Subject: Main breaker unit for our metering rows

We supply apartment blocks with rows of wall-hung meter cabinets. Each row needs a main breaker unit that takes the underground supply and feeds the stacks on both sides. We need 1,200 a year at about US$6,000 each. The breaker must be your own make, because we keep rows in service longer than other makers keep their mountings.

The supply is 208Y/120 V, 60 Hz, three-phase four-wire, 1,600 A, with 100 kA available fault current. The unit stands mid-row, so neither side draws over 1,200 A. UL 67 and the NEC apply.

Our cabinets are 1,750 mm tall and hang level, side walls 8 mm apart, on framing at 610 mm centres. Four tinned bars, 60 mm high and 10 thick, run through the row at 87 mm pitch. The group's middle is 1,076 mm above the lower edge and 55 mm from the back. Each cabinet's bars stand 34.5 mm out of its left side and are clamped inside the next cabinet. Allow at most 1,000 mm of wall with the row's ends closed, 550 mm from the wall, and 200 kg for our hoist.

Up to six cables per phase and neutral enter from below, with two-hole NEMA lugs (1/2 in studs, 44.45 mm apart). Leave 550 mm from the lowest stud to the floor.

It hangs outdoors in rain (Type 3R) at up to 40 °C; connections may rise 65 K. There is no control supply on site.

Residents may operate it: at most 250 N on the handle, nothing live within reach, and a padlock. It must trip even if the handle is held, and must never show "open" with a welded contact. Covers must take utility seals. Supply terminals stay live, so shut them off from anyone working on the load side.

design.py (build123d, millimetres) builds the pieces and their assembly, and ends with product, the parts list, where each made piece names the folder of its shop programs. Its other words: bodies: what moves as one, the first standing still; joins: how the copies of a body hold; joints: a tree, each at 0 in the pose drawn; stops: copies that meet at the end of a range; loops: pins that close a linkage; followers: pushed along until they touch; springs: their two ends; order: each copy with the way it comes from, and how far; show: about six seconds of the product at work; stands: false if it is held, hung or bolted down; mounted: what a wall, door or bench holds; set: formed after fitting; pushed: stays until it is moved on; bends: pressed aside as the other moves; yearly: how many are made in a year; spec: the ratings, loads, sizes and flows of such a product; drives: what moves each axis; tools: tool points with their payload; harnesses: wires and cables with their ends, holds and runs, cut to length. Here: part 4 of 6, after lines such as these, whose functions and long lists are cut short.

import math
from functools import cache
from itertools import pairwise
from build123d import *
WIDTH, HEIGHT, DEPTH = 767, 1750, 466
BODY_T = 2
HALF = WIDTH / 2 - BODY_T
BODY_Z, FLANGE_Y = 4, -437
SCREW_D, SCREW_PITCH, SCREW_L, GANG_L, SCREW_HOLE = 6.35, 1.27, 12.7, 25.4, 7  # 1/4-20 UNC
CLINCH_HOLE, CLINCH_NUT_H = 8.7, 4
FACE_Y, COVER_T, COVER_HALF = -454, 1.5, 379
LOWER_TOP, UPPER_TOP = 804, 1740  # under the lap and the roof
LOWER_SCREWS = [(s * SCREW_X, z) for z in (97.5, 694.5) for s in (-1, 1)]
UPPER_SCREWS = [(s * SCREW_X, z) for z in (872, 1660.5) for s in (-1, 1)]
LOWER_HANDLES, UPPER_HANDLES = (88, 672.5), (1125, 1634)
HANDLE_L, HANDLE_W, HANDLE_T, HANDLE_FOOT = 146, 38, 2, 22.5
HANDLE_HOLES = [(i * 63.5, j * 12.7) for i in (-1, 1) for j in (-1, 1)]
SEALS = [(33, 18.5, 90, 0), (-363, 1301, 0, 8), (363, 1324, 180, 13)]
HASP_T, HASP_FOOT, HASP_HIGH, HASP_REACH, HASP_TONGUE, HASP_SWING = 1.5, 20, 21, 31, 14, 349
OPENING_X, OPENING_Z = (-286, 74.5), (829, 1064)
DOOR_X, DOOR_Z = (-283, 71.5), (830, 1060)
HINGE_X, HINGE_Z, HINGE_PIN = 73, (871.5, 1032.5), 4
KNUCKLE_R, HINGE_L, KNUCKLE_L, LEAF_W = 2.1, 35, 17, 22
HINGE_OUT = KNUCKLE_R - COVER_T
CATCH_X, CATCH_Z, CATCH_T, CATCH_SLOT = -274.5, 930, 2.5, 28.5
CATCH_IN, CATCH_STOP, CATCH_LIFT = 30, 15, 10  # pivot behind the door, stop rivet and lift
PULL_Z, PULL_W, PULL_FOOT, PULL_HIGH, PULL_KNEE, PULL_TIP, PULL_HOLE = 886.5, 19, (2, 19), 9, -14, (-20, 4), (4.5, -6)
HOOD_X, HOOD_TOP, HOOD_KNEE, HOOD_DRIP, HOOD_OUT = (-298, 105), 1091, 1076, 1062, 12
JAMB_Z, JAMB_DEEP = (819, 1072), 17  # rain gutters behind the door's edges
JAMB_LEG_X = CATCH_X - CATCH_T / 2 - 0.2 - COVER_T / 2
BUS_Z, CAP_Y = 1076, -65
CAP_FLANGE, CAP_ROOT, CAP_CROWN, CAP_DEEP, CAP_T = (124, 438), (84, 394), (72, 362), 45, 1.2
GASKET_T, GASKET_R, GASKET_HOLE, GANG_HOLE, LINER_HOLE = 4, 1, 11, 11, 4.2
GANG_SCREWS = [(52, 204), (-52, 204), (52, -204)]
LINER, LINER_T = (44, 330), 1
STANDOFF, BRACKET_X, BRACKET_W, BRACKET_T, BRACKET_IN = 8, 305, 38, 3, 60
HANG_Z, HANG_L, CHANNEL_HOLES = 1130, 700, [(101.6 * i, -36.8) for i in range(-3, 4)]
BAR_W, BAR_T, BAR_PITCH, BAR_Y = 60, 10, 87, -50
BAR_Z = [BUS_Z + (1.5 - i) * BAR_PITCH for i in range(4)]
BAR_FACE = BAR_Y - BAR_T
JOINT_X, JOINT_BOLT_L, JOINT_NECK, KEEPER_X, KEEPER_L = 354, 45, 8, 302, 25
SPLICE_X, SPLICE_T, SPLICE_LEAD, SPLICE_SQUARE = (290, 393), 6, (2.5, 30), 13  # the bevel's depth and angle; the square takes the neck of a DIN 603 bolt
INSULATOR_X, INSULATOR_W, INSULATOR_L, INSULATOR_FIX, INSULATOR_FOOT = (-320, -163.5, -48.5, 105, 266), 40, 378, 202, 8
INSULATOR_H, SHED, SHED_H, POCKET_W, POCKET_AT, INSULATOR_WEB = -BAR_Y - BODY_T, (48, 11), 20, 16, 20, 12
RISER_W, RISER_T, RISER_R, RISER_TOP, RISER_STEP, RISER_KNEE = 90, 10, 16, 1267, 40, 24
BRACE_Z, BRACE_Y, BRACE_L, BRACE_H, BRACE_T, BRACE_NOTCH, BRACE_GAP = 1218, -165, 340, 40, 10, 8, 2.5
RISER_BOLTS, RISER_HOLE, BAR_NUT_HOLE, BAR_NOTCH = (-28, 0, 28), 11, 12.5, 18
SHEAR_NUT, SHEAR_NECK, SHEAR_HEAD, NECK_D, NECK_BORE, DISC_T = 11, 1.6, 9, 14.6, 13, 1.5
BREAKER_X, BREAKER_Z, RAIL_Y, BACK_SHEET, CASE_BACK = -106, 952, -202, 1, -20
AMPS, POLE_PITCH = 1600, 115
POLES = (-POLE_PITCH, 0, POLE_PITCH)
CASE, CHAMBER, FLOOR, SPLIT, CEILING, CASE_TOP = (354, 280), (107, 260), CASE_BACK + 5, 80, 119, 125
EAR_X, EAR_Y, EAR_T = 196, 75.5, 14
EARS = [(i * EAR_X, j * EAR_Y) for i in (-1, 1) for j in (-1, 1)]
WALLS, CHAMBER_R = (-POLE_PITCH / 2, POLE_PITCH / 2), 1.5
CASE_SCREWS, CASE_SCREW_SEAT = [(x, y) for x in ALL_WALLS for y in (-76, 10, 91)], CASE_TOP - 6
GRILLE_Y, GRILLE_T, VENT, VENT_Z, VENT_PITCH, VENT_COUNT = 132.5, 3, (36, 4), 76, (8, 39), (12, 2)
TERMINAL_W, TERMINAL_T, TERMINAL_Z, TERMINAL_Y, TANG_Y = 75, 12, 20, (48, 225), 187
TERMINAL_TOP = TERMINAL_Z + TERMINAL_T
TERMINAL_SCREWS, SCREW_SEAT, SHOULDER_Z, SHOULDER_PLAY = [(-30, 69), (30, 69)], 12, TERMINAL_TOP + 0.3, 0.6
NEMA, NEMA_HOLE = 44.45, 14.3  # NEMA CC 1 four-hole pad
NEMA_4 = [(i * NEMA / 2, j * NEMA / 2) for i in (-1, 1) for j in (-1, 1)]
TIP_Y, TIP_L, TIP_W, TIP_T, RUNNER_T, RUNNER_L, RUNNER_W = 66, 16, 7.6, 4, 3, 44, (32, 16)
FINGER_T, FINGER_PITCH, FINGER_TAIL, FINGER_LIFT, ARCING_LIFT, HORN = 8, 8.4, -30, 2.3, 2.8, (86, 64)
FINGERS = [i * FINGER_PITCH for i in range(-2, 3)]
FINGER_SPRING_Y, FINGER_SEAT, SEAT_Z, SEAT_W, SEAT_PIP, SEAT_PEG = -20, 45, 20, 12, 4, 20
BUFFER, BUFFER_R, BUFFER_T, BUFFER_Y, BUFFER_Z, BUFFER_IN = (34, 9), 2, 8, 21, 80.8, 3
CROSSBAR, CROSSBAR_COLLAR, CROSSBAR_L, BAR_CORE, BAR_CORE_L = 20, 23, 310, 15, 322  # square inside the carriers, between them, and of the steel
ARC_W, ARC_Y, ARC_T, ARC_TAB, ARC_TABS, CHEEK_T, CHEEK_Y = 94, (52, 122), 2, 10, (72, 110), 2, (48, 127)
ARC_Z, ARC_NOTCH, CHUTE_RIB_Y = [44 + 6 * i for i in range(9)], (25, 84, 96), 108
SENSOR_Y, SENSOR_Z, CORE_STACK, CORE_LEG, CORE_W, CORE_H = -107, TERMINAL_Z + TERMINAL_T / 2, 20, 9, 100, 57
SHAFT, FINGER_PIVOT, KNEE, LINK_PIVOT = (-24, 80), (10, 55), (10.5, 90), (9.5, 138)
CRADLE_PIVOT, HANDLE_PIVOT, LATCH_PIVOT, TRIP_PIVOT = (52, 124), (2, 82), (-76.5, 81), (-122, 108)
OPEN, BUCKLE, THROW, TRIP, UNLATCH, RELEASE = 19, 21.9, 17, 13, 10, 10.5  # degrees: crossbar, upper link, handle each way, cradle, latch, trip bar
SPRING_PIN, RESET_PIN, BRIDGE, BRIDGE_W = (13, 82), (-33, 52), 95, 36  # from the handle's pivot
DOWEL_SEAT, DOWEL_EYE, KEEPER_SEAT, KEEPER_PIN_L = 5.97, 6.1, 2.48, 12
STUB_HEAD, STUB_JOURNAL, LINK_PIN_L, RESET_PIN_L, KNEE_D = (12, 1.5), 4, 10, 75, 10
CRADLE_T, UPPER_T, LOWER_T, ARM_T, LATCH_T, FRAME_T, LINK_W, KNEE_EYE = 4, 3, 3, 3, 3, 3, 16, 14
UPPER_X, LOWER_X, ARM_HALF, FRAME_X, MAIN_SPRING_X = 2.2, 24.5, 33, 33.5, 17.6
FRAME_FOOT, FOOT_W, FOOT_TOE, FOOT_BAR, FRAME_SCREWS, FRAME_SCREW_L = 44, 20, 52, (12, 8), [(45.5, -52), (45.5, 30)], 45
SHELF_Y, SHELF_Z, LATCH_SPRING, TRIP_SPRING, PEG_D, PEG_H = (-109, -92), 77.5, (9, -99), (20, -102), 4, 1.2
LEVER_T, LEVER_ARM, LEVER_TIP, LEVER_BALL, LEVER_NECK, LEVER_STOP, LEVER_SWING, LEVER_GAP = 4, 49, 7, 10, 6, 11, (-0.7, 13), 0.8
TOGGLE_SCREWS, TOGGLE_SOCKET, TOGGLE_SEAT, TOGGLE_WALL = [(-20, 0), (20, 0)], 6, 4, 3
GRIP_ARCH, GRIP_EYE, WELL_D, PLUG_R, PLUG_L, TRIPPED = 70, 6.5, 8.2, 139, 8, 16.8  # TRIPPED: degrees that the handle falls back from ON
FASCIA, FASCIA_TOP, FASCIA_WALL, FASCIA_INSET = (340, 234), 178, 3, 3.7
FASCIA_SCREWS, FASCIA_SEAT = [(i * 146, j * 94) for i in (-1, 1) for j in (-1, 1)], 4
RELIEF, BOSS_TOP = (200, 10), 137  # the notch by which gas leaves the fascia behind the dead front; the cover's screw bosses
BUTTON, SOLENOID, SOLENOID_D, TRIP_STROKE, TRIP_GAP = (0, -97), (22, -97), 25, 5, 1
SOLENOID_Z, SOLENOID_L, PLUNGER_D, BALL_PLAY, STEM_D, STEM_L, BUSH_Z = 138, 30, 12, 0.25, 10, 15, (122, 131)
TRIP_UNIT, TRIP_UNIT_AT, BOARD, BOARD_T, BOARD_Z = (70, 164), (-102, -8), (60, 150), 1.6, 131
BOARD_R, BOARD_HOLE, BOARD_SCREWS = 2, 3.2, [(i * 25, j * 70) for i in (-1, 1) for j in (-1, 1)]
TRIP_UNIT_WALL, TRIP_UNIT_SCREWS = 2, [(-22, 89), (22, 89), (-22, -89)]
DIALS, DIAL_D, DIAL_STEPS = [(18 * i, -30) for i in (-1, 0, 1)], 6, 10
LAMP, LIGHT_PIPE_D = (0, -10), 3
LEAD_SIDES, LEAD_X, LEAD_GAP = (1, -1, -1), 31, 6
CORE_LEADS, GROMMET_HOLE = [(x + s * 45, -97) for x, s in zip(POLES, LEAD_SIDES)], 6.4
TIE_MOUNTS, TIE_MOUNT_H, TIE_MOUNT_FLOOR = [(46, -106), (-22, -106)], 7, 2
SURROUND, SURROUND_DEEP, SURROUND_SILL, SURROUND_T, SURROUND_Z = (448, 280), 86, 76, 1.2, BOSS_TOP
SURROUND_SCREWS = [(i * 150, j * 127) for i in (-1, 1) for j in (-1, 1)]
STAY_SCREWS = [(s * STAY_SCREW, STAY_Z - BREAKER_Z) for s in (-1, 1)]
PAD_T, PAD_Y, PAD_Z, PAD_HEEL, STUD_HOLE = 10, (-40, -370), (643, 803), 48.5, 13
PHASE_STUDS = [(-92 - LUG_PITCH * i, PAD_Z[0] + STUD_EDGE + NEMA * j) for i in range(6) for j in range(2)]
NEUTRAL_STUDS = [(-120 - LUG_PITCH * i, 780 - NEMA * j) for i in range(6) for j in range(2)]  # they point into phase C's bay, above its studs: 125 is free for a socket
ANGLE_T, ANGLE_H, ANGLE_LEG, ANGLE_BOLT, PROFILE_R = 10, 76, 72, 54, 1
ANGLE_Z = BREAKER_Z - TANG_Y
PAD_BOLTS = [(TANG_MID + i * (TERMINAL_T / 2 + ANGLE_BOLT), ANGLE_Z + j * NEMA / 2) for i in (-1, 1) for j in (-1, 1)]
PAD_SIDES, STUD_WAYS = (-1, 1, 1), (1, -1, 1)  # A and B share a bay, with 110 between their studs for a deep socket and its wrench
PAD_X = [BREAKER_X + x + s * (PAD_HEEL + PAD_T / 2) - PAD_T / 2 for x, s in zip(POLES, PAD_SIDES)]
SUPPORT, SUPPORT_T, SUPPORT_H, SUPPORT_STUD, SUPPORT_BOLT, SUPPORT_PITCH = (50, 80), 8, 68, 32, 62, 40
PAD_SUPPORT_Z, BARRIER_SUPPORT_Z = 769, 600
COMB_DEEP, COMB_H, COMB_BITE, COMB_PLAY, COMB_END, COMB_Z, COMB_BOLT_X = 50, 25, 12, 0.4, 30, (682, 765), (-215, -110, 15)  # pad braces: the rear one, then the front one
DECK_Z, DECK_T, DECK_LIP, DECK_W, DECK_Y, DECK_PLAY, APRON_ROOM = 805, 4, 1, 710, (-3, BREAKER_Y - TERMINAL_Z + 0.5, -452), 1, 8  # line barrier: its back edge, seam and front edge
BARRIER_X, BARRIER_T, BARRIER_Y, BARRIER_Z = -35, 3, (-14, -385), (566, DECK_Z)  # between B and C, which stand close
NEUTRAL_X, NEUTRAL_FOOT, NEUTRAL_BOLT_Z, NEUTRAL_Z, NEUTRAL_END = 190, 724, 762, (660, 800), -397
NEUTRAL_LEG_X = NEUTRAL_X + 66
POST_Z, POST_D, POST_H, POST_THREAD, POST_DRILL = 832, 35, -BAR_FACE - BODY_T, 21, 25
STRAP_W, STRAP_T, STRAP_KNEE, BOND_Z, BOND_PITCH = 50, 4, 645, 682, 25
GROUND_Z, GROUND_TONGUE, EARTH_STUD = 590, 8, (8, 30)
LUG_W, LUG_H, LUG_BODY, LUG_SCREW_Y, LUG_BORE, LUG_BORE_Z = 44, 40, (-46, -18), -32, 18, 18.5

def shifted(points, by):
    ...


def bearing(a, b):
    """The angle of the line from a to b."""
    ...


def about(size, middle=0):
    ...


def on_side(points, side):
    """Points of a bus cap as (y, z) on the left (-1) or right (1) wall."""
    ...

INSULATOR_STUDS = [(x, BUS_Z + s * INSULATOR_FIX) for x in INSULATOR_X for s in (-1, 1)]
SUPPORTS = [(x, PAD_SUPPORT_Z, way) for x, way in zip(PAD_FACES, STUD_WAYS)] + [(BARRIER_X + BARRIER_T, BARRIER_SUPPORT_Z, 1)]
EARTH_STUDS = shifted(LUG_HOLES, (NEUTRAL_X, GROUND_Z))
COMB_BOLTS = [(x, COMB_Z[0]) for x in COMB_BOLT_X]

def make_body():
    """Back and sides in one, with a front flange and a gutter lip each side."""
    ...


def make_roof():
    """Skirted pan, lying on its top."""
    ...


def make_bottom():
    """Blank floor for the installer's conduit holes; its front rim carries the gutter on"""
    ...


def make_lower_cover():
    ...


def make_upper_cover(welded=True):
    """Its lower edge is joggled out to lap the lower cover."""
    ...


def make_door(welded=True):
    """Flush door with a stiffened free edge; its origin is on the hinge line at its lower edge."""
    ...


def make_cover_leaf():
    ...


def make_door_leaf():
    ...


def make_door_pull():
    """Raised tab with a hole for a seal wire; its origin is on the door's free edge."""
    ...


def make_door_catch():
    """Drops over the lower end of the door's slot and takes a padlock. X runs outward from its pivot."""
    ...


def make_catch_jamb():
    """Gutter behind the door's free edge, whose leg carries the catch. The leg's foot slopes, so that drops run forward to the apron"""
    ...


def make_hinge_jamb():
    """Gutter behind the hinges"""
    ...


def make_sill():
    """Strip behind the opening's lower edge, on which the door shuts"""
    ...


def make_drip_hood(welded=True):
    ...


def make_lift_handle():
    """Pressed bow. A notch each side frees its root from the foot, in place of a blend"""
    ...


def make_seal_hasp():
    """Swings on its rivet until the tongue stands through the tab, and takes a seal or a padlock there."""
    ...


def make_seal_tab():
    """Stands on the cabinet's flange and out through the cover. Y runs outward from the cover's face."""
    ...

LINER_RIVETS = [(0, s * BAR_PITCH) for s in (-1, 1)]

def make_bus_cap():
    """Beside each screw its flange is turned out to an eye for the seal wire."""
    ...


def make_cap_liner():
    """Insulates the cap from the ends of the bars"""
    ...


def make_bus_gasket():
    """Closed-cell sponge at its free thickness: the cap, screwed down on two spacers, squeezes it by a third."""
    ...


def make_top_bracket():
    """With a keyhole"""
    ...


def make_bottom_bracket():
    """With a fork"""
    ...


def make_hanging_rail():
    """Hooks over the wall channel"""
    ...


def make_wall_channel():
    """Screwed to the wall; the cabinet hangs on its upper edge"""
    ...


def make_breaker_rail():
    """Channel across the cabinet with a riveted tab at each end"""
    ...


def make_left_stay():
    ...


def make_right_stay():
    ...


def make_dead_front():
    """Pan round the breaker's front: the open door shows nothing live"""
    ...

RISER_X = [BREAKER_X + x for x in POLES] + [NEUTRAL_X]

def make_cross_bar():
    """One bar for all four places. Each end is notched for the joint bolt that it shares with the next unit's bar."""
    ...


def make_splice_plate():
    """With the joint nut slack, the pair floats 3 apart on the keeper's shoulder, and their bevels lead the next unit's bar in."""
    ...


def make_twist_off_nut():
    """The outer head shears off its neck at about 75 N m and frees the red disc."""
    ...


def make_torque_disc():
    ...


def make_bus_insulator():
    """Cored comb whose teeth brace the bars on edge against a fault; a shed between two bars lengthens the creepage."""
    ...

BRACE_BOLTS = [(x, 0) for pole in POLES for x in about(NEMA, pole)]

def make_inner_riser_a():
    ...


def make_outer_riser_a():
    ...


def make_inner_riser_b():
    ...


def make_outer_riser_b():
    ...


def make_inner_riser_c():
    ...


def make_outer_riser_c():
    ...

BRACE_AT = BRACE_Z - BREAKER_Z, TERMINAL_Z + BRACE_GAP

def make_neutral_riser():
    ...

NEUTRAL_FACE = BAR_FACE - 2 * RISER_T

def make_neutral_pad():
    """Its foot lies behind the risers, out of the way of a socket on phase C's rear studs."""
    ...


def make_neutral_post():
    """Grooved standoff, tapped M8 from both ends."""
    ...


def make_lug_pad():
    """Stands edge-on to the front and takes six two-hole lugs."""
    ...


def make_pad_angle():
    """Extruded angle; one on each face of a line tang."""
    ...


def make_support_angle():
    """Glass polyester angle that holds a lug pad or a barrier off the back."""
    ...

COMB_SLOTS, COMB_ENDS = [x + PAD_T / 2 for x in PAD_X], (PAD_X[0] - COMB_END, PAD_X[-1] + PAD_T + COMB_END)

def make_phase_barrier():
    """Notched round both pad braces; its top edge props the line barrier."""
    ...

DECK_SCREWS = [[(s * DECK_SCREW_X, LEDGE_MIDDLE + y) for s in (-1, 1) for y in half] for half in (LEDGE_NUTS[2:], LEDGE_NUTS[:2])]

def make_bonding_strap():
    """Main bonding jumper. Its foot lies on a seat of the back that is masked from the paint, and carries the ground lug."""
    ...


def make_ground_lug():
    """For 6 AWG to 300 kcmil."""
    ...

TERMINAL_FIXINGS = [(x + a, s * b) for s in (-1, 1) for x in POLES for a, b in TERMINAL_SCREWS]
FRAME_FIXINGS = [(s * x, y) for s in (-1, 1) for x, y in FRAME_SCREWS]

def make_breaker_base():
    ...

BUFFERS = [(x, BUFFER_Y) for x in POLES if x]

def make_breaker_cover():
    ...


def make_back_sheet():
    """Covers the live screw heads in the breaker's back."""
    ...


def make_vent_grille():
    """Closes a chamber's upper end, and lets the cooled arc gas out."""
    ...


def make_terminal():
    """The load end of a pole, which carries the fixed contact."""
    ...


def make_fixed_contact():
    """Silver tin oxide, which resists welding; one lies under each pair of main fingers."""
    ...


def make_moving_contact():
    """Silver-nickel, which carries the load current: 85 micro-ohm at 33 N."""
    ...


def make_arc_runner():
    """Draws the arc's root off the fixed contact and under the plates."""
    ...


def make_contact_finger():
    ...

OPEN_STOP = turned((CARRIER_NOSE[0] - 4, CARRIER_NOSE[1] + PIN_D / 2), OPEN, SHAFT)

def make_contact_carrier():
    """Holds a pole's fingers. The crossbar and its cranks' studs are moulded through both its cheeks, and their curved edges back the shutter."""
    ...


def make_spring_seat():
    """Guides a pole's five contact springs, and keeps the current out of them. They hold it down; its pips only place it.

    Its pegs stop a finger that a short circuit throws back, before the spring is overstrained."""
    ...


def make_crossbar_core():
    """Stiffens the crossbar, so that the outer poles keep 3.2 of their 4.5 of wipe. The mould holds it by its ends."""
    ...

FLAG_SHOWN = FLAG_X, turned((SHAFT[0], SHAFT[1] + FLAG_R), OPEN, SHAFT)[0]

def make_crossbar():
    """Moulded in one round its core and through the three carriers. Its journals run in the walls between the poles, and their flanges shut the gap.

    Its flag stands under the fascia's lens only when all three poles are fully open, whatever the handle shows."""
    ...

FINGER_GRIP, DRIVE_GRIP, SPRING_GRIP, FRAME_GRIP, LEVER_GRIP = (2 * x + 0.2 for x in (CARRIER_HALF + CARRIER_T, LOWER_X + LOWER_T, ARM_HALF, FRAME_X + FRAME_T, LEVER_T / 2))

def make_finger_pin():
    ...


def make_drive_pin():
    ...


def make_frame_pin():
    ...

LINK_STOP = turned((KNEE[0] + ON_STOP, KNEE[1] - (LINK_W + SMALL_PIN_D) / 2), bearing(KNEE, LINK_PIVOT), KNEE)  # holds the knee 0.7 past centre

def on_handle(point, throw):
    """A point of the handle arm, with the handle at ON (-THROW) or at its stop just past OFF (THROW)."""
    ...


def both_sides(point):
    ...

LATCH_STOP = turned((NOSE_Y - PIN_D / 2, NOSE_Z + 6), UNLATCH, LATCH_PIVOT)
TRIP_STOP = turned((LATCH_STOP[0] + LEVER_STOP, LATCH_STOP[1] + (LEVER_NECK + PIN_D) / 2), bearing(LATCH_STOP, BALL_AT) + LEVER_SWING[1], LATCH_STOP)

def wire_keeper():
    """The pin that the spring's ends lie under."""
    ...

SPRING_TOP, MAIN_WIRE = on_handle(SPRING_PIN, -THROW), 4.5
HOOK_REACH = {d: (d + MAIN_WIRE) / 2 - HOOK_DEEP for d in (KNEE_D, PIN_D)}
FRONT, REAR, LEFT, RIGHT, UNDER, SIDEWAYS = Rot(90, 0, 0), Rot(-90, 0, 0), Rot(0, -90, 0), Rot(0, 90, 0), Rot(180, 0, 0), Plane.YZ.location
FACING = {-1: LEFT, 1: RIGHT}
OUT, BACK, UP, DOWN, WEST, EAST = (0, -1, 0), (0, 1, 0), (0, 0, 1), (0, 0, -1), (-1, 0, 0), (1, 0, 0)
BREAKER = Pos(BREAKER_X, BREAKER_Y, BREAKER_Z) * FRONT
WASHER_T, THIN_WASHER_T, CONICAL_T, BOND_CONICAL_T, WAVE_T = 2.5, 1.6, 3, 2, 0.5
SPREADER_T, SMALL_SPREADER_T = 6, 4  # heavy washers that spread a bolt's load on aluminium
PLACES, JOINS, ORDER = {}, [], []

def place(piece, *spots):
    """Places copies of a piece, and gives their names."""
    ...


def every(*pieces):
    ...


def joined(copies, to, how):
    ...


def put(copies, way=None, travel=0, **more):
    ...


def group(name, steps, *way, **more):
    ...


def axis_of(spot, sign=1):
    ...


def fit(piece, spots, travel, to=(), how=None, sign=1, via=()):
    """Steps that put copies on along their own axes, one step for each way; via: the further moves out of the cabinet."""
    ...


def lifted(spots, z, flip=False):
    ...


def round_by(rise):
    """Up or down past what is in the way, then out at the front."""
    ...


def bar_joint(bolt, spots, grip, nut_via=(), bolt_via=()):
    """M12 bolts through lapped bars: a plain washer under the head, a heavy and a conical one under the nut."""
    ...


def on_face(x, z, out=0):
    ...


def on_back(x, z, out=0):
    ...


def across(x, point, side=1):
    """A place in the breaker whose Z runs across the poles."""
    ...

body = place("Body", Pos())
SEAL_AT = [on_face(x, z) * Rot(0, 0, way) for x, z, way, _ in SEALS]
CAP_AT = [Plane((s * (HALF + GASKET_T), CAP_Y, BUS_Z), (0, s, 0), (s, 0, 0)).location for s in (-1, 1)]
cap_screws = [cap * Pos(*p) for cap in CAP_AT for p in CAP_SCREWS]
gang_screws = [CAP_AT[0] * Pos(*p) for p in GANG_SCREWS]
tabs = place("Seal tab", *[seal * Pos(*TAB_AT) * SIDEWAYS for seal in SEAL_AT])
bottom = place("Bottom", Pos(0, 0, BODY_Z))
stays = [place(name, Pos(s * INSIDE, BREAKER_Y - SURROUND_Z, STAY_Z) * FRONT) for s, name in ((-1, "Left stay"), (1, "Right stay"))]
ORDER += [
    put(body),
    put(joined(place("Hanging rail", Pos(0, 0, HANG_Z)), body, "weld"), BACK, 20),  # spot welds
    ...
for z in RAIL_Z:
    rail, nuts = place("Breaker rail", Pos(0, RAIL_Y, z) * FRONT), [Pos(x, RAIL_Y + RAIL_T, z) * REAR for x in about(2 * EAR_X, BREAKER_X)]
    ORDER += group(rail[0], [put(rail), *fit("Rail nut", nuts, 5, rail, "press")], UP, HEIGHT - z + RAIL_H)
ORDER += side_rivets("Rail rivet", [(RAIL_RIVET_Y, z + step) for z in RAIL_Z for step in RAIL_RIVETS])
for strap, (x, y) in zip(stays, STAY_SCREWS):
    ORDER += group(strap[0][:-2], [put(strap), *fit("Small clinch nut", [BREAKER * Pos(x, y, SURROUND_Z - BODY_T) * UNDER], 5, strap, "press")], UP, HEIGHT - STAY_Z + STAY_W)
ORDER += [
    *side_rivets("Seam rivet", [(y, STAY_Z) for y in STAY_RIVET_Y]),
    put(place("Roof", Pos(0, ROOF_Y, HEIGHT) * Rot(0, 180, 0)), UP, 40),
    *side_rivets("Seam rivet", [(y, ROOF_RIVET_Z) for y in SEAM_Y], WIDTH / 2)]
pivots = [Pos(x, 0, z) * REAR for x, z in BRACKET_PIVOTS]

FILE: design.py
ORDER += [
    *fit("Top bracket", pivots[:2], 15), *fit("Bottom bracket", [p * Rot(0, 0, 180) for p in pivots[2:]], 15),
    *fit("Bracket washer", lifted(pivots, -BODY_T, True), 5), *fit("Bracket rivet", lifted(pivots, BRACKET_T), 20)]

# ---- Cross bus; each bar slides in through the right wall with its joint clamp
for x in INSULATOR_X:
    column = place("Bus insulator", on_back(x, BUS_Z))
    ORDER += group(column[0], [put(column), *fit("Bar insert", [on_back(x, z, INSULATOR_H) for z in BAR_Z], 15, column, "press")], path=[(0, -25, 0), *round_by(410)])
studs = [on_back(x, z, INSULATOR_FOOT) for x, z in INSULATOR_STUDS]
ORDER += fit("Stud washer", studs, 70, via=round_by(410)) + fit("Stud nut", lifted(studs, THIN_WASHER_T), 70, via=round_by(410))
for x, z in zip(RISER_X, BAR_Z):
    bar, joint, keeper = place("Cross bar", Pos(0, BAR_Y, z) * FRONT), [Pos(JOINT_X, BAR_Y, z) * FRONT], [Pos(KEEPER_X, BAR_Y, z) * FRONT]
    clamp, shoulder = BAR_T + SPLICE_T, KEEPER_L - SPLICE_T
    nut = place("Twist-off nut", *lifted(joint, clamp + CONICAL_T))
    ORDER += group(bar[0], [
        put(bar), *fit("Bar clinch nut", [Pos(x + step, BAR_Y, z) * REAR for step in RISER_BOLTS], 10, bar, "press"),
        *fit("Splice plate", lifted(joint, -SPLICE_T), 10, sign=-1), *fit("Splice plate", lifted(joint, clamp, True), 10, sign=-1),
        *fit("Keeper bolt", lifted(keeper, -SPLICE_T, True), 40), *fit("Stud washer", lifted(keeper, shoulder), 15), *fit("Stud nut", lifted(keeper, shoulder + THIN_WASHER_T), 15),
        *fit("Joint bolt", lifted(joint, -SPLICE_T, True), 50), *fit("Conical washer", lifted(joint, clamp), 25), put(nut, OUT, 25),
        put(place("Torque disc", *lifted(joint, clamp + CONICAL_T + SHEAR_NUT)), UP, 30)], path=[(0, -6.5, 0), (820, 0, 0)])
    seats = [Pos(column, BAR_FACE, z) * FRONT for column in INSULATOR_X]
    ORDER += fit("Stud washer", seats, 5) + fit("Bar screw", lifted(seats, THIN_WASHER_T), 25)

# ---- Neutral, which rises through the rear line barrier; bond and ground
earths = [on_back(x, z, STRAP_T + GROUND_TONGUE) for x, z in EARTH_STUDS]
bond = [Pos(x, BAR_FACE + PAD_T, BOND_Z) * REAR for x in about(BOND_PITCH, NEUTRAL_X)]
post_top = [Pos(NEUTRAL_X, NEUTRAL_FACE, POST_Z) * FRONT]


def riser_bolts(phase):
    """They are torqued before the breaker goes in: those of A and B through the open side of their riser, the others from straight ahead."""
    spots = [Pos(RISER_X[phase] + step, NEUTRAL_FACE, BAR_Z[phase]) * FRONT for step in RISER_BOLTS]
    via = [(RISER_W, 0, 0)] * (phase < 2) + [(0, -DEPTH, 0)]
    return (fit("Spreader M10", spots, 60, via=via) + fit("Riser washer", lifted(spots, SMALL_SPREADER_T), 60, via=via)
            + fit("Riser bolt", lifted(spots, SMALL_SPREADER_T + WASHER_T), 85, via=via))


def bond_nuts(spots):
    return fit("Bond washer", spots, 20) + fit("Nut M8", lifted(spots, BOND_CONICAL_T), 20)


def barrier_sheet(piece, half):
    return [put(place(piece, Pos(0, 0, DECK_Z)), OUT, DEPTH), *fit("Barrier screw", [Pos(x, y, DECK_Z) * UNDER for x, y in DECK_SCREWS[half]], 15, via=[(0, -DEPTH, 0)])]


neutral_studs = [Pos(NEUTRAL_LEG_X, y, z) * LEFT for y, z in NEUTRAL_STUDS]
ORDER += [
    *barrier_sheet("Rear line barrier", 0),
    *fit("Neutral post", [on_back(NEUTRAL_X, POST_Z)], 80, via=round_by(120)), *fit("Post bolt", [on_back(NEUTRAL_X, POST_Z, -BODY_T) * UNDER], 25),
    *group("neutral", [
        put(place("Neutral riser", Pos(NEUTRAL_X, BAR_FACE, BAR_Z[3]) * FRONT)),
        *fit("Neutral riser", [Pos(NEUTRAL_X, BAR_FACE - RISER_T, BAR_Z[3]) * FRONT], 15),
        put(place("Neutral pad", Pos(NEUTRAL_X, 0, NEUTRAL_BOLT_Z)), DOWN, 85),
        *bar_joint("Tang bolt", [Pos(NEUTRAL_X + a, NEUTRAL_FACE, NEUTRAL_BOLT_Z + b) * FRONT for a, b in NEMA_4], PAD_T + 2 * RISER_T),
        *fit("Lug stud", lifted(neutral_studs, -PAD_T), 65, ["Neutral pad-1"], "press", -1), *fit("Lug nut", neutral_studs, 115),
        *fit("Spreader M8", bond, 30), *fit("Support bolt", lifted(bond, SMALL_SPREADER_T), 60)],
        path=round_by(-200)),
    *riser_bolts(3), *fit("Washer M8", post_top, 40, via=round_by(120)), *fit("Neutral bolt", lifted(post_top, THIN_WASHER_T), 65, via=round_by(120)),
    put(place("Bonding strap", Pos(NEUTRAL_X, 0, GROUND_Z)), OUT, 480), *bond_nuts(lifted(bond, -PAD_T - STRAP_T, True)),
    *fit("Ground lug", [on_back(NEUTRAL_X, GROUND_Z, STRAP_T)], 480), *fit("Ground screw", [on_back(NEUTRAL_X, GROUND_Z + LUG_SCREW_Y, STRAP_T + LUG_H + 2)], 30),
    *fit("Spreader M8", earths, 25), *bond_nuts(lifted(earths, SMALL_SPREADER_T))]


# ---- Risers from the bars to the backs of the breaker's top tangs; the breaker comes and goes in front of them
def riser_brace(at, way_in, nut_way):
    """Washers stand it off the risers, for creepage."""
    steps = [*fit("Bar washer", [at * Pos(*p, -BRACE_GAP) for p in BRACE_BOLTS], 5), put(place("Riser brace", at), path=way_in)]
    for x, riser_x in zip(POLES, RISER_X):
        bolts = [at * Pos(a, 0, BRACE_T) for a in about(NEMA, x)]
        steps += bar_joint("Tang bolt", bolts, BRACE_T + BRACE_GAP + 2 * RISER_T, [nut_way, (NEUTRAL_X - riser_x, 0, 0), (0, -DEPTH, 0)])
    return steps


for phase, letter in enumerate("ABC"):
    at = Pos(RISER_X[phase], 0, BAR_Z[phase])
    ORDER += group("riser " + letter, [put(place("Inner riser " + letter, at)), put(place("Outer riser " + letter, at), UP, 290)], path=[(0, -12, 0), (0, 0, 250), (0, -450, 0)])
    ORDER += riser_bolts(phase)
ORDER += riser_brace(Pos(BREAKER_X, BRACE_Y, RISER_TOP + RISER_T + BRACE_GAP), round_by(10), (0, 0, -10))

# ---- The breaker's toggle, poles and mechanism
HANDLE_AT = BREAKER * Pos(0, *HANDLE_PIVOT) * Rot(-THROW, 0, 0)
FINGER_X, FINGER_COPIES, MOVING_TIPS, FIXED_TIPS = [x + f for x in POLES for f in FINGERS], [], [], []
WIPES = [2 * (FINGER_LIFT if f else ARCING_LIFT) for _ in POLES for f in FINGERS]  # degrees
COIL_OUT = (CORE_H - CORE_LEG) / 2


def clips(point, grip, x=0):
    return [put(place("E-clip", *[across(x + s * grip / 2, point, s) * Rot(0, 0, 90 - 90 * s) for s in (-1, 1)]), OUT, 10)]


def frame_pin(point, piece="Frame pin"):
    return fit(piece, [across(0, point)], 80) + clips(point, FRAME_GRIP)


def links(piece, x, t, to):
    return place(piece, *[BREAKER * Pos(a, *KNEE) * SIDEWAYS * Rot(0, 0, bearing(KNEE, to)) for a in (-x - t, x)])


def pole(x):
    """Five tipped fingers and their line terminal lie in a jig while the braids are welded in; then the fingers go nose first through their carrier."""
    steps = []
    for f in FINGERS:
        blade = place("Contact finger" if f else "Arcing finger", BREAKER * Pos(x + f, 0, 0))
        tip = joined(place("Moving contact" if f else "Arcing contact", BREAKER * Pos(x + f, TIP_Y, TERMINAL_TOP + TIP_T)), blade, "solder")  # silver-brazed by induction
        steps += group(blade[0], [put(blade), put(tip, BACK, 10)], EAST, 10)
        FINGER_COPIES.extend(blade)
        MOVING_TIPS.extend(tip)
    steps += fit("Line terminal", [BREAKER * Pos(x, 0, TERMINAL_Z) * Rot(0, 0, 180)], 15, sign=-1)
    steps = group(every("Line terminal")[-1], steps, DOWN, 135)
    return steps + (fit("Finger pin", [across(x, FINGER_PIVOT, round(x / POLE_PITCH))], 75) + clips(FINGER_PIVOT, FINGER_GRIP, x) if x else [])


def springs_and_shield(x):
    """A comb holds the five springs short while their seat slides in under the pinned fingers. Shutter and shield go on over their noses."""
    seat = joined(place("Spring seat", BREAKER * Pos(x, 0, 0)), [carriers[POLES.index(x)]], "press")
    springs = place("Contact spring", *[BREAKER * Pos(x + f, FINGER_SPRING_Y, SEAT_Z) for f in FINGERS])
    shutter = joined(place("Arc shutter", BREAKER * Pos(x, *SHAFT) * REAR), [carriers[POLES.index(x)]], "glue")  # the tabs carry it, and the shield's collar keeps it on them
    return [*group(seat[0], [put(seat), put(springs, OUT, 25)], path=[(0, -2.7, 0), (0, 0, 60), (0, 45, 0)]),
            put(shutter, path=[(0, 0, 10), (0, 4.5, 0), (0, 0, 80)]),
            put(place("Arc shield", BREAKER * Pos(x, 0, 0) * FRONT), path=[(0, 0, 5), (0, 7, 0), (0, 0, 60)])]


def sensor(x, side):
    """Two wound halves, bonded limb to limb with their coils in series, and slid over a line terminal's tang."""
    steps, cores = [], []
    for turn, way in ((0, ()), (180, (BACK, 60))):
        coil = BREAKER * Pos(x, SENSOR_Y, SENSOR_Z) * Rot(0, turn, 0) * Pos(0, 0, COIL_OUT)
        bobbin = place("Sensor bobbin", coil)
        winding = joined(place("Sensor winding", coil), bobbin, "glue")  # varnish bonds winding and wrap
        wrap = joined(place("Sensor wrap", coil * Rot(0, turn + 90 - 90 * side, 0)), winding, "glue")
        cores += joined(place("Sensor core", coil), bobbin + cores, "glue")
        steps += group(bobbin[0], [put(bobbin), put(winding, in_place="wound"), put(wrap, in_place="wound"), put(cores[-1:], WEST if turn else EAST, 100)], *way)
    return group(joined(cores[-1:], ["Breaker base-1"], "glue")[0], steps, DOWN, 150)


crossbar = place("Crossbar", BREAKER * Pos(0, *SHAFT))
core = joined(place("Crossbar core", BREAKER * Pos(0, *SHAFT)), crossbar, "overmould")
carriers = joined(place("Contact carrier", *[BREAKER * Pos(x, 0, 0) for x in POLES]), crossbar, "overmould")
poles, pole_fittings = [pole(x) for x in POLES], [springs_and_shield(x) for x in POLES]
cradle, arm = place("Cradle", BREAKER), place("Handle arm", HANDLE_AT)
uppers, lowers = links("Upper link", UPPER_X, UPPER_T, LINK_PIVOT), links("Lower link", LOWER_X, LOWER_T, FINGER_PIVOT)
mechanism = [
    put(core), *[put([carrier], EAST, BAR_CORE_L) for carrier in carriers], put(crossbar, OUT, 120), *poles[1],
    *group("toggle links", [
        put(cradle), *fit("Cradle hub", [across(-CRADLE_T / 2, CRADLE_PIVOT)], 40, cradle, "press", -1),
        *fit("Link pin", [across(-LINK_PIN_L / 2, LINK_STOP)], 15, cradle, "press"), put(uppers[:1], WEST, 10), put(uppers[1:], EAST, 10),
        *fit("Link pin", [across(-LINK_PIN_L / 2, LINK_PIVOT)], 15, uppers, "press"), *fit("Knee pin", [across(0, KNEE)], 40, lowers, "press"),
        put(lowers[:1], WEST, 10), put(lowers[1:], EAST, 10)], OUT, 60),
    *fit("Drive pin", [across(0, FINGER_PIVOT)], 65), *clips(FINGER_PIVOT, DRIVE_GRIP)]
frames = {s: place(name, BREAKER) for s, name in ((-1, "Left frame"), (1, "Right frame"))}
sides = {s: [put(frames[s]), put(joined(place("Foot bar", *[BREAKER * Pos(s * x, y, FRAME_FOOT + FRAME_T) for x, y in FRAME_SCREWS]), frames[s], "weld"), (s, 0, 0), 15)] for s in (-1, 1)}
LEVER_AT = BREAKER * Pos(SOLENOID[0] - LEVER_T / 2, *LATCH_STOP) * SIDEWAYS
mechanism += [
    *group("handle and frames", [
        put(arm), *fit("Handle pivot", [across(s * (ARM_HALF - ARM_T), HANDLE_PIVOT, s) for s in (-1, 1)], 10, arm, "press", -1),
        *fit("Spring pin", [across(0, SPRING_TOP)], 75), *clips(SPRING_TOP, SPRING_GRIP), *fit("Reset pin", [across(-RESET_PIN_L / 2, on_handle(RESET_PIN, -THROW))], 80, arm, "press"),
        *group("left frame", sides[-1], WEST, 30), *group("right frame", sides[1], EAST, 30)], OUT, 120),
    put(place("Main spring", *[BREAKER * Pos(s * MAIN_SPRING_X, *KNEE) * Rot(bearing(KNEE, SPRING_TOP) - 90, 0, 0) * Pos(0, 0, -HOOK_REACH[KNEE_D]) * Rot(0, 0, 90) for s in (-1, 1)]), UP, 80),
    *frame_pin(CRADLE_PIVOT), *frame_pin(OPEN_STOP),
    *fit("Latch spring", [BREAKER * Pos(x, y, SHELF_Z) for x, y in both_sides(LATCH_SPRING)], 45),
    put(place("Trip latch", BREAKER), path=[(0, 0, -3), (0, -90, 0)]), *frame_pin(LATCH_PIVOT),
    *fit("Trip bar spring", [BREAKER * Pos(x, y, SHELF_Z) for x, y in both_sides(TRIP_SPRING)], 45),
    *group("reset lever", [
        put(place("Reset lever", LEVER_AT)), put(place("Reset spring", LEVER_AT), BACK, 25),
        *fit("Keeper pin", [LEVER_AT * Pos(*wire_keeper(), (LEVER_T - KEEPER_PIN_L) / 2)], 15, ["Reset lever-1"], "press")], OUT, 90),
    *frame_pin(LATCH_STOP, "Lever pin"), *clips(LATCH_STOP, LEVER_GRIP, SOLENOID[0]),
    put(place("Trip bar", BREAKER), DOWN, 55), *frame_pin(TRIP_PIVOT), *frame_pin(TRIP_STOP),
    *pole_fittings[1], *poles[0], *pole_fittings[0], *poles[2], *pole_fittings[2]]
for x, side in zip(POLES, LEAD_SIDES):
    mechanism += sensor(x, side)

# ---- The breaker in its case
base, lid = place("Breaker base", BREAKER), place("Breaker cover", BREAKER)
breaker = [put(base), *fit("Case insert", [BREAKER * Pos(x, y, SPLIT) for x, y in CASE_SCREWS], 15, base, "press")]
for x in POLES:
    terminal = place("Terminal", BREAKER * Pos(x, 0, TERMINAL_Z))
    left, middle, right = (place("Fixed contact" if s else "Arcing contact", BREAKER * Pos(x + 1.5 * s * FINGER_PITCH, TIP_Y, TERMINAL_TOP))[0] for s in (-1, 0, 1))
    FIXED_TIPS += [left, left, middle, right, right]
    breaker += group(terminal[0], [  # silver-brazed by induction
        put(terminal), put(joined([left, middle, right], terminal, "solder"), OUT, 10),
        *fit("Arc runner", [BREAKER * Pos(x, TIP_Y + TIP_L / 2 + 0.5, TERMINAL_TOP)], 10, terminal, "solder")], OUT, 70)
    cheeks = place("Chute cheek", *[BREAKER * Pos(a, 0, 0) * SIDEWAYS for a in about(ARC_W + CHEEK_T, x)])
    plates = joined(place("Arc plate", *[BREAKER * Pos(x, 0, z) for z in ARC_Z]), cheeks, "stake")
    breaker += group(cheeks[0], [put(cheeks[:1]), put(plates, EAST, 10), put(cheeks[1:], EAST, 10)], OUT, 120)
breaker += group("mechanism", mechanism, OUT, 140)
seats = [BREAKER * Pos(x, y, SCREW_SEAT) * UNDER for x, y in TERMINAL_FIXINGS]
breaker += fit("Stud washer", seats, 35) + fit("Terminal screw", lifted(seats, THIN_WASHER_T), 55)
seats = [BREAKER * Pos(x, y, SCREW_SEAT) * UNDER for x, y in FRAME_FIXINGS]
breaker += fit("Stud washer", seats, 35) + fit("Frame screw", lifted(seats, THIN_WASHER_T), 80)
breaker += [put(joined(place("Back sheet", BREAKER * Pos(0, 0, CASE_BACK)), base, "glue"), BACK, 10)]
board = place("Trip board", BREAKER * Pos(*TRIP_UNIT_AT, BOARD_Z))
dials = [BREAKER * Pos(x, y, BOARD_Z + BOARD_T) for x, y in shifted(DIALS, TRIP_UNIT_AT)]
solenoid, saddles = BREAKER * Pos(*SOLENOID, SOLENOID_Z), [BREAKER * Pos(x, y, CASE_TOP) for x, y in TIE_MOUNTS]
breaker += [
    *[put(place(piece, *[BREAKER * Pos(x, s * GRILLE_Y, 0) * FRONT for x in POLES]), OUT, 110) for s, piece in ((-1, "End plate"), (1, "Vent grille"))],
    *group("breaker cover", [
        put(lid), *fit("Case insert", [BREAKER * Pos(x, y, BOSS_TOP) for x, y in SURROUND_SCREWS + FASCIA_SCREWS], 15, lid, "press"),
        *fit("Stop buffer", [BREAKER * Pos(x, y, BUFFER_Z) for x, y in BUFFERS], 15, lid, "glue", -1),
        *fit("Solenoid bush", lifted([solenoid], BUSH_Z[1] - SOLENOID_Z), 15, lid, "press"), *fit("Grommet", [BREAKER * Pos(x, y, CASE_TOP) for x, y in CORE_LEADS], 10),
        *fit("Tie mount", saddles, 10), *fit("Small screw", lifted(saddles, TIE_MOUNT_FLOOR), 20)], OUT, 110),
    *fit("Case screw", [BREAKER * Pos(x, y, CASE_SCREW_SEAT) for x, y in CASE_SCREWS], 55),
    *group("solenoid", [put(place("Trip solenoid", solenoid) + place("Trip plunger", solenoid)), *fit("Solenoid nut", lifted([solenoid], BUSH_Z[1] - SOLENOID_Z), 30, sign=-1)], OUT, 30),
    *fit("Toggle", [HANDLE_AT], 30), *fit("Toggle screw", [HANDLE_AT * Pos(x, y, BRIDGE + TOGGLE_SEAT) for x, y in TOGGLE_SCREWS], 50),
    *fit("Hole plug", [HANDLE_AT * Pos(x, y, PLUG_R) for x, y in TOGGLE_SCREWS], 15, ["Toggle-1"], "press"),
    *group("trip board", [put(board), *[put(joined(place("Dial switch", at), board, "solder") + place("Dial spindle", at), OUT, 10) for at in dials]], OUT, 10),
    *fit("Small screw", [BREAKER * Pos(x, y, BOARD_Z + BOARD_T) for x, y in shifted(BOARD_SCREWS, TRIP_UNIT_AT)], 10),
    *fit("Trip unit case", [BREAKER * Pos(*TRIP_UNIT_AT, 0)], 60),
    *fit("Light pipe", [BREAKER * Pos(*TRIP_UNIT_AT) * Pos(*LAMP, FASCIA_TOP)], 50, ["Trip unit case-1"], "press"),
    *fit("Small screw", [BREAKER * Pos(x, y, CASE_TOP + TRIP_UNIT_WALL) for x, y in shifted(TRIP_UNIT_SCREWS, TRIP_UNIT_AT)], 10),
    *fit("Button spring", [BREAKER * Pos(*BUTTON, CASE_TOP)], 10), *fit("Trip button", [BREAKER * Pos(*BUTTON, 0)], 90),
    *fit("Fascia", [BREAKER], 18, via=[(0, 0, 4), (0, -90, 0)]), *fit("Flag lens", [BREAKER * Pos(*FLAG_SHOWN, FASCIA_TOP)], 50, ["Fascia-1"], "press"),
    *fit("Fascia screw", [BREAKER * Pos(x, y, BOSS_TOP + FASCIA_SEAT) for x, y in FASCIA_SCREWS], 60)]
ears = [BREAKER * Pos(x, y, CASE_BACK + EAR_T) for x, y in EARS]
ORDER += [*group("breaker", breaker, OUT, 280), *fit("Washer M8", ears, 5), *fit("Support bolt", lifted(ears, THIN_WASHER_T), 35)]
for x, riser_x in zip(POLES, RISER_X):
    tang = [BREAKER * Pos(x + a, TANG_Y + b, TERMINAL_TOP) for a, b in NEMA_4]
    ORDER += bar_joint("Tang bolt", tang, TERMINAL_T + 2 * RISER_T, [(0, 10, 0), (NEUTRAL_X - riser_x, 0, 0), (0, -DEPTH, 0)])
ORDER += [put(place("Riser barrier", *[BREAKER * Pos(x, 0, 0) * SIDEWAYS for x in WALLS]), path=[(0, 0, 10), (0, -280, 0)])]
ORDER += riser_brace(BREAKER * Pos(0, *BRACE_AT), round_by(110), (0, 5, -20))

# ---- Lug pads under the line barrier, their braces, and the barrier between them
ORDER += barrier_sheet("Front line barrier", 1)
ORDER += fit("Pad brace", [on_back(0, COMB_Z[0])], 480) + fit("Post bolt", [on_back(x, z, -BODY_T) * UNDER for x, z in COMB_BOLTS], 25)
for x, side in zip(POLES, PAD_SIDES):
    tang = BREAKER * Pos(x, -TANG_Y, TERMINAL_Z + TERMINAL_T / 2) * Rot(0, 0, 90 + 90 * side)
    ORDER += fit("Pad angle", lifted([tang], TERMINAL_T / 2) + lifted([tang], -TERMINAL_T / 2, True), 5, via=round_by(-200))
    ORDER += bar_joint("Tang bolt", [tang * Pos(a, b, TERMINAL_T / 2 + ANGLE_T) for a, b in NEMA_4], TERMINAL_T + 2 * ANGLE_T, round_by(-200))


def support(x, z, way, plate_t):
    """Bolts a support angle to the face of a plate that looks that way."""
    spots = [Pos(x - way * plate_t, -BODY_T - SUPPORT_BOLT, h) * FACING[-way] for h in about(SUPPORT_PITCH, z)]
    grip = plate_t + SUPPORT_T
    return [put(place("Support angle", on_back(x, z) * Rot(0, 0, 90 - 90 * way)), (way, 0, 0), 10),
            *fit("Washer M8", spots, 5), *fit("Support bolt" if plate_t == PAD_T else "Barrier bolt", lifted(spots, THIN_WASHER_T), 35),
            *fit("Washer M8", lifted(spots, -grip, True), 20), *fit("Nut M8", lifted(spots, -grip - THIN_WASHER_T, True), 20)]


def support_nuts(x, z, way):
    spots = [on_back(x + way * SUPPORT_STUD, h, SUPPORT_T) for h in about(SUPPORT_PITCH, z)]
    return fit("Stud washer", spots, COMB_DEEP, via=round_by(-300)) + fit("Stud nut", lifted(spots, THIN_WASHER_T), COMB_DEEP, via=round_by(-300))


for x, side, (face, z, way) in zip(PAD_X, PAD_SIDES, SUPPORTS):
    pad, studs = place("Lug pad", Pos(x, 0, ANGLE_Z) * SIDEWAYS), [Pos(face, *point) * FACING[way] for point in PHASE_STUDS]
    ORDER += group(pad[0], [
        put(pad), *fit("Lug stud", lifted(studs, -PAD_T), 65, pad, "press", -1), *fit("Lug nut", studs, 55), *support(face, z, way, PAD_T)],
        path=[(0, -COMB_DEEP - 5, 0), (0, 0, -100), (0, -450, 0)])
    bolts = [Pos(x + PAD_T * (side > 0), *point) * FACING[side] for point in PAD_BOLTS]
    ORDER += support_nuts(face, z, way) + bar_joint("Pad bolt", bolts, PAD_T + ANGLE_T, [(-side * 28, 0, 0), *round_by(-300)], [(50, 0, 0)] * (side == way) + round_by(-300))

barrier = place("Phase barrier", Pos(BARRIER_X, 0, BARRIER_SUPPORT_Z) * SIDEWAYS)
ORDER += group(barrier[0], [put(barrier), *support(*SUPPORTS[-1], BARRIER_T)], OUT, 480) + support_nuts(*SUPPORTS[-1])
front_comb = Pos(0, PAD_Y[1] + COMB_BITE - COMB_DEEP, COMB_Z[1]) * REAR
ORDER += fit("Pad brace", [front_comb], 110, sign=-1) + fit("Brace screw", [front_comb * Pos(x, 0, 0) * UNDER for x in COMB_SLOTS], 110)
ORDER += fit("Dead front", [BREAKER * Pos(0, 0, SURROUND_Z)], 130)
ORDER += fit("Dead front screw", [BREAKER * Pos(x, y, SURROUND_Z + SURROUND_T) for x, y in SURROUND_SCREWS + STAY_SCREWS], 15)

# ---- Ganging screws, backed out and locked by their nuts, and the bus caps
for k, (at, jam) in enumerate(zip(lifted(gang_screws, -GANG_L - 0.5, True), lifted(gang_screws, -GASKET_T - BODY_T - CLINCH_NUT_H, True))):
    ORDER += group(f"gang screw {k + 1}", [put(place("Gang screw", at)), *fit("Gang nut", [jam], 25, sign=-1)],
                   path=[(10, 0, 0), (0, 0, 100), (30, 0, 0), *round_by(500 - GANG_SCREWS[k][1])])
ORDER += fit("Blind grommet", [Pos(HALF, y, z) * RIGHT for y, z in on_side(GANG_SCREWS, -1)], 10)
ORDER += fit("Bus gasket", CAP_AT, 40) + fit("Cap spacer", lifted(cap_screws, -GASKET_T), 10)
for at in CAP_AT:
    cap, crown = place("Bus cap", at), at * Pos(0, 0, CAP_DEEP - CAP_T)
    ORDER += group(cap[0], [
        put(cap), *fit("Cap liner", [crown], 50, sign=-1),
        *fit("Liner rivet", [crown * Pos(*p, -LINER_T) * UNDER for p in LINER_RIVETS], 55)], axis_of(at), 50)
ORDER += fit("Cap screw", lifted(cap_screws, CAP_T), 20)


# ---- Covers
def lift_handles(heights):
    return fit("Lift handle", [on_face(0, z) for z in heights], 10) + fit("Handle rivet", [on_face(x, z + y, HANDLE_T) for z in heights for x, y in HANDLE_HOLES], 12)


lower, upper, door = place("Lower cover", on_face(0, 0)), place("Upper cover", on_face(0, 0)), place("Door", on_face(HINGE_X, DOOR_Z[0]))
hinges = [on_face(HINGE_X, z, HINGE_OUT) for z in HINGE_Z]
CATCH_AT = (CATCH_X, FACE_Y + CATCH_IN, CATCH_Z)
behind = (place("Catch jamb", on_face(OPENING_X[0], JAMB_Z[0])) + place("Hinge jamb", on_face(HINGE_X, JAMB_Z[0]))
          + place("Sill", on_face(sum(OPENING_X) / 2, OPENING_Z[0], -COVER_T)))
ORDER += group("lower cover", [put(lower), *lift_handles(LOWER_HANDLES)], OUT, 40)
ORDER += fit("Cover screw", [on_face(x, z) for x, z in LOWER_SCREWS], 30)
ORDER += group("upper cover", [  # all its welds are spot welds
    put(upper), put(joined(place("Cover leaf", *hinges), upper, "weld"), BACK, 20), put(joined(behind, upper, "weld"), BACK, 20),
    put(joined(place("Drain apron", on_face(0, 0)), behind[:2], "weld"), path=[(0, 1.5, 0), (0, 0, -15), (0, 50, 0)]),
    put(joined(place("Drip hood", on_face(sum(HOOD_X) / 2, HOOD_TOP)), upper, "weld"), OUT, 10),
    *group("door", [
        put(door), put(joined(place("Door leaf", *hinges), door, "weld"), BACK, 20),
        put(joined(place("Door pull", on_face(DOOR_X[0], PULL_Z)), door, "weld"), OUT, 10)], OUT, 30),
    *fit("Hinge pin", [at * Pos(0, s * HINGE_L / 2, 0) * Rot(-90 * s, 0, 0) for at, s in zip(hinges, (1, -1))], 5),
    put(place("Door catch", Plane(CATCH_AT, OUT, WEST).location), path=[(0, 0, 5), (0, 70, 0)]),
    *fit("Catch rivet", [Pos(JAMB_LEG_X + COVER_T / 2, CATCH_AT[1], CATCH_Z + up) * RIGHT for up in (0, CATCH_STOP)], 10),
    *lift_handles(UPPER_HANDLES)],
    turn={"at": (0, FLANGE_Y, UPPER_TOP), "axis": WEST, "angle": 6}, path=[(0, 0, -20), (0, -60, 0)])
ORDER += fit("Cover screw", [on_face(x, z) for x, z in UPPER_SCREWS], 30)
hasps = [at * Rot(0, 0, seal[3]) for at, seal in zip(SEAL_AT, SEALS)]
ORDER += [put(place("Seal hasp", at), turn={"at": tuple(at.position), "axis": OUT, "angle": 60}, path=[(0, -30, 0)]) for at in hasps]
ORDER += fit("Hasp washer", lifted(hasps, HASP_T), 25) + fit("Hasp rivet", lifted(hasps, HASP_T + WAVE_T), 30)
ORDER += [put(place("Wall channel", Pos(0, 0, HANG_Z)), path=[(0, 0, -25), (0, 20, 0)])]
joined(["Hanging rail-1"], ["Wall channel-1"], "rests")

if __name__ == "__main__":
    assembly = Compound(children=[
        *[at * make_body() for at in PLACES["Body"]],  # Body
        *[at * make_roof() for at in PLACES["Roof"]],  # Roof
        *[at * make_bottom() for at in PLACES["Bottom"]],  # Bottom
        *[at * make_lower_cover() for at in PLACES["Lower cover"]],  # Lower cover
        *[at * make_upper_cover() for at in PLACES["Upper cover"]],  # Upper cover
        *[at * make_door() for at in PLACES["Door"]],  # Door
        *[at * make_cover_leaf() for at in PLACES["Cover leaf"]],  # Cover leaf
        *[at * make_door_leaf() for at in PLACES["Door leaf"]],  # Door leaf
        *[at * make_door_pull() for at in PLACES["Door pull"]],  # Door pull
        *[at * make_door_catch() for at in PLACES["Door catch"]],  # Door catch
        *[at * make_catch_jamb() for at in PLACES["Catch jamb"]],  # Catch jamb
        *[at * make_hinge_jamb() for at in PLACES["Hinge jamb"]],  # Hinge jamb
        *[at * make_sill() for at in PLACES["Sill"]],  # Sill
        *[at * make_drip_hood() for at in PLACES["Drip hood"]],  # Drip hood
        *[at * make_lift_handle() for at in PLACES["Lift handle"]],  # Lift handle
        *[at * make_seal_hasp() for at in PLACES["Seal hasp"]],  # Seal hasp
        *[at * make_seal_tab() for at in PLACES["Seal tab"]],  # Seal tab
        *[at * make_bus_cap() for at in PLACES["Bus cap"]],  # Bus cap
        *[at * make_cap_liner() for at in PLACES["Cap liner"]],  # Cap liner
        *[at * make_bus_gasket() for at in PLACES["Bus gasket"]],  # Bus gasket
        *[at * make_top_bracket() for at in PLACES["Top bracket"]],  # Top bracket
        *[at * make_bottom_bracket() for at in PLACES["Bottom bracket"]],  # Bottom bracket
        *[at * make_hanging_rail() for at in PLACES["Hanging rail"]],  # Hanging rail
        *[at * make_wall_channel() for at in PLACES["Wall channel"]],  # Wall channel
        *[at * make_breaker_rail() for at in PLACES["Breaker rail"]],  # Breaker rail
        *[at * make_left_stay() for at in PLACES["Left stay"]],  # Left stay
        *[at * make_right_stay() for at in PLACES["Right stay"]],  # Right stay
        *[at * make_dead_front() for at in PLACES["Dead front"]],  # Dead front
        *[at * make_cross_bar() for at in PLACES["Cross bar"]],  # Cross bar
        *[at * make_splice_plate() for at in PLACES["Splice plate"]],  # Splice plate
        *[at * make_twist_off_nut() for at in PLACES["Twist-off nut"]],  # Twist-off nut
        *[at * make_torque_disc() for at in PLACES["Torque disc"]],  # Torque disc
        *[at * make_bus_insulator() for at in PLACES["Bus insulator"]],  # Bus insulator
        *[at * make_inner_riser_a() for at in PLACES["Inner riser A"]],  # Inner riser A
        *[at * make_outer_riser_a() for at in PLACES["Outer riser A"]],  # Outer riser A
        *[at * make_inner_riser_b() for at in PLACES["Inner riser B"]],  # Inner riser B
        *[at * make_outer_riser_b() for at in PLACES["Outer riser B"]],  # Outer riser B
        *[at * make_inner_riser_c() for at in PLACES["Inner riser C"]],  # Inner riser C
        *[at * make_outer_riser_c() for at in PLACES["Outer riser C"]],  # Outer riser C
        *[at * make_neutral_riser() for at in PLACES["Neutral riser"]],  # Neutral riser
        *[at * make_neutral_pad() for at in PLACES["Neutral pad"]],  # Neutral pad
        *[at * make_neutral_post() for at in PLACES["Neutral post"]],  # Neutral post
        *[at * make_lug_pad() for at in PLACES["Lug pad"]],  # Lug pad
        *[at * make_pad_angle() for at in PLACES["Pad angle"]],  # Pad angle
        *[at * make_support_angle() for at in PLACES["Support angle"]],  # Support angle
        *[at * make_phase_barrier() for at in PLACES["Phase barrier"]],  # Phase barrier
        *[at * make_bonding_strap() for at in PLACES["Bonding strap"]],  # Bonding strap
        *[at * make_ground_lug() for at in PLACES["Ground lug"]],  # Ground lug
        *[at * make_breaker_base() for at in PLACES["Breaker base"]],  # Breaker base
        *[at * make_breaker_cover() for at in PLACES["Breaker cover"]],  # Breaker cover
        *[at * make_back_sheet() for at in PLACES["Back sheet"]],  # Back sheet
        *[at * make_vent_grille() for at in PLACES["Vent grille"]],  # Vent grille
        *[at * make_terminal() for at in PLACES["Terminal"]],  # Terminal
        *[at * make_fixed_contact() for at in PLACES["Fixed contact"]],  # Fixed contact
        *[at * make_moving_contact() for at in PLACES["Moving contact"]],  # Moving contact
        *[at * make_arc_runner() for at in PLACES["Arc runner"]],  # Arc runner
        *[at * make_contact_finger() for at in PLACES["Contact finger"]],  # Contact finger
        *[at * make_contact_carrier() for at in PLACES["Contact carrier"]],  # Contact carrier
        *[at * make_spring_seat() for at in PLACES["Spring seat"]],  # Spring seat
        *[at * make_crossbar() for at in PLACES["Crossbar"]],  # Crossbar
        *[at * make_crossbar_core() for at in PLACES["Crossbar core"]],  # Crossbar core
        *[at * make_finger_pin() for at in PLACES["Finger pin"]],  # Finger pin
        *[at * make_drive_pin() for at in PLACES["Drive pin"]],  # Drive pin
        *[at * make_frame_pin() for at in PLACES["Frame pin"]],  # Frame pin
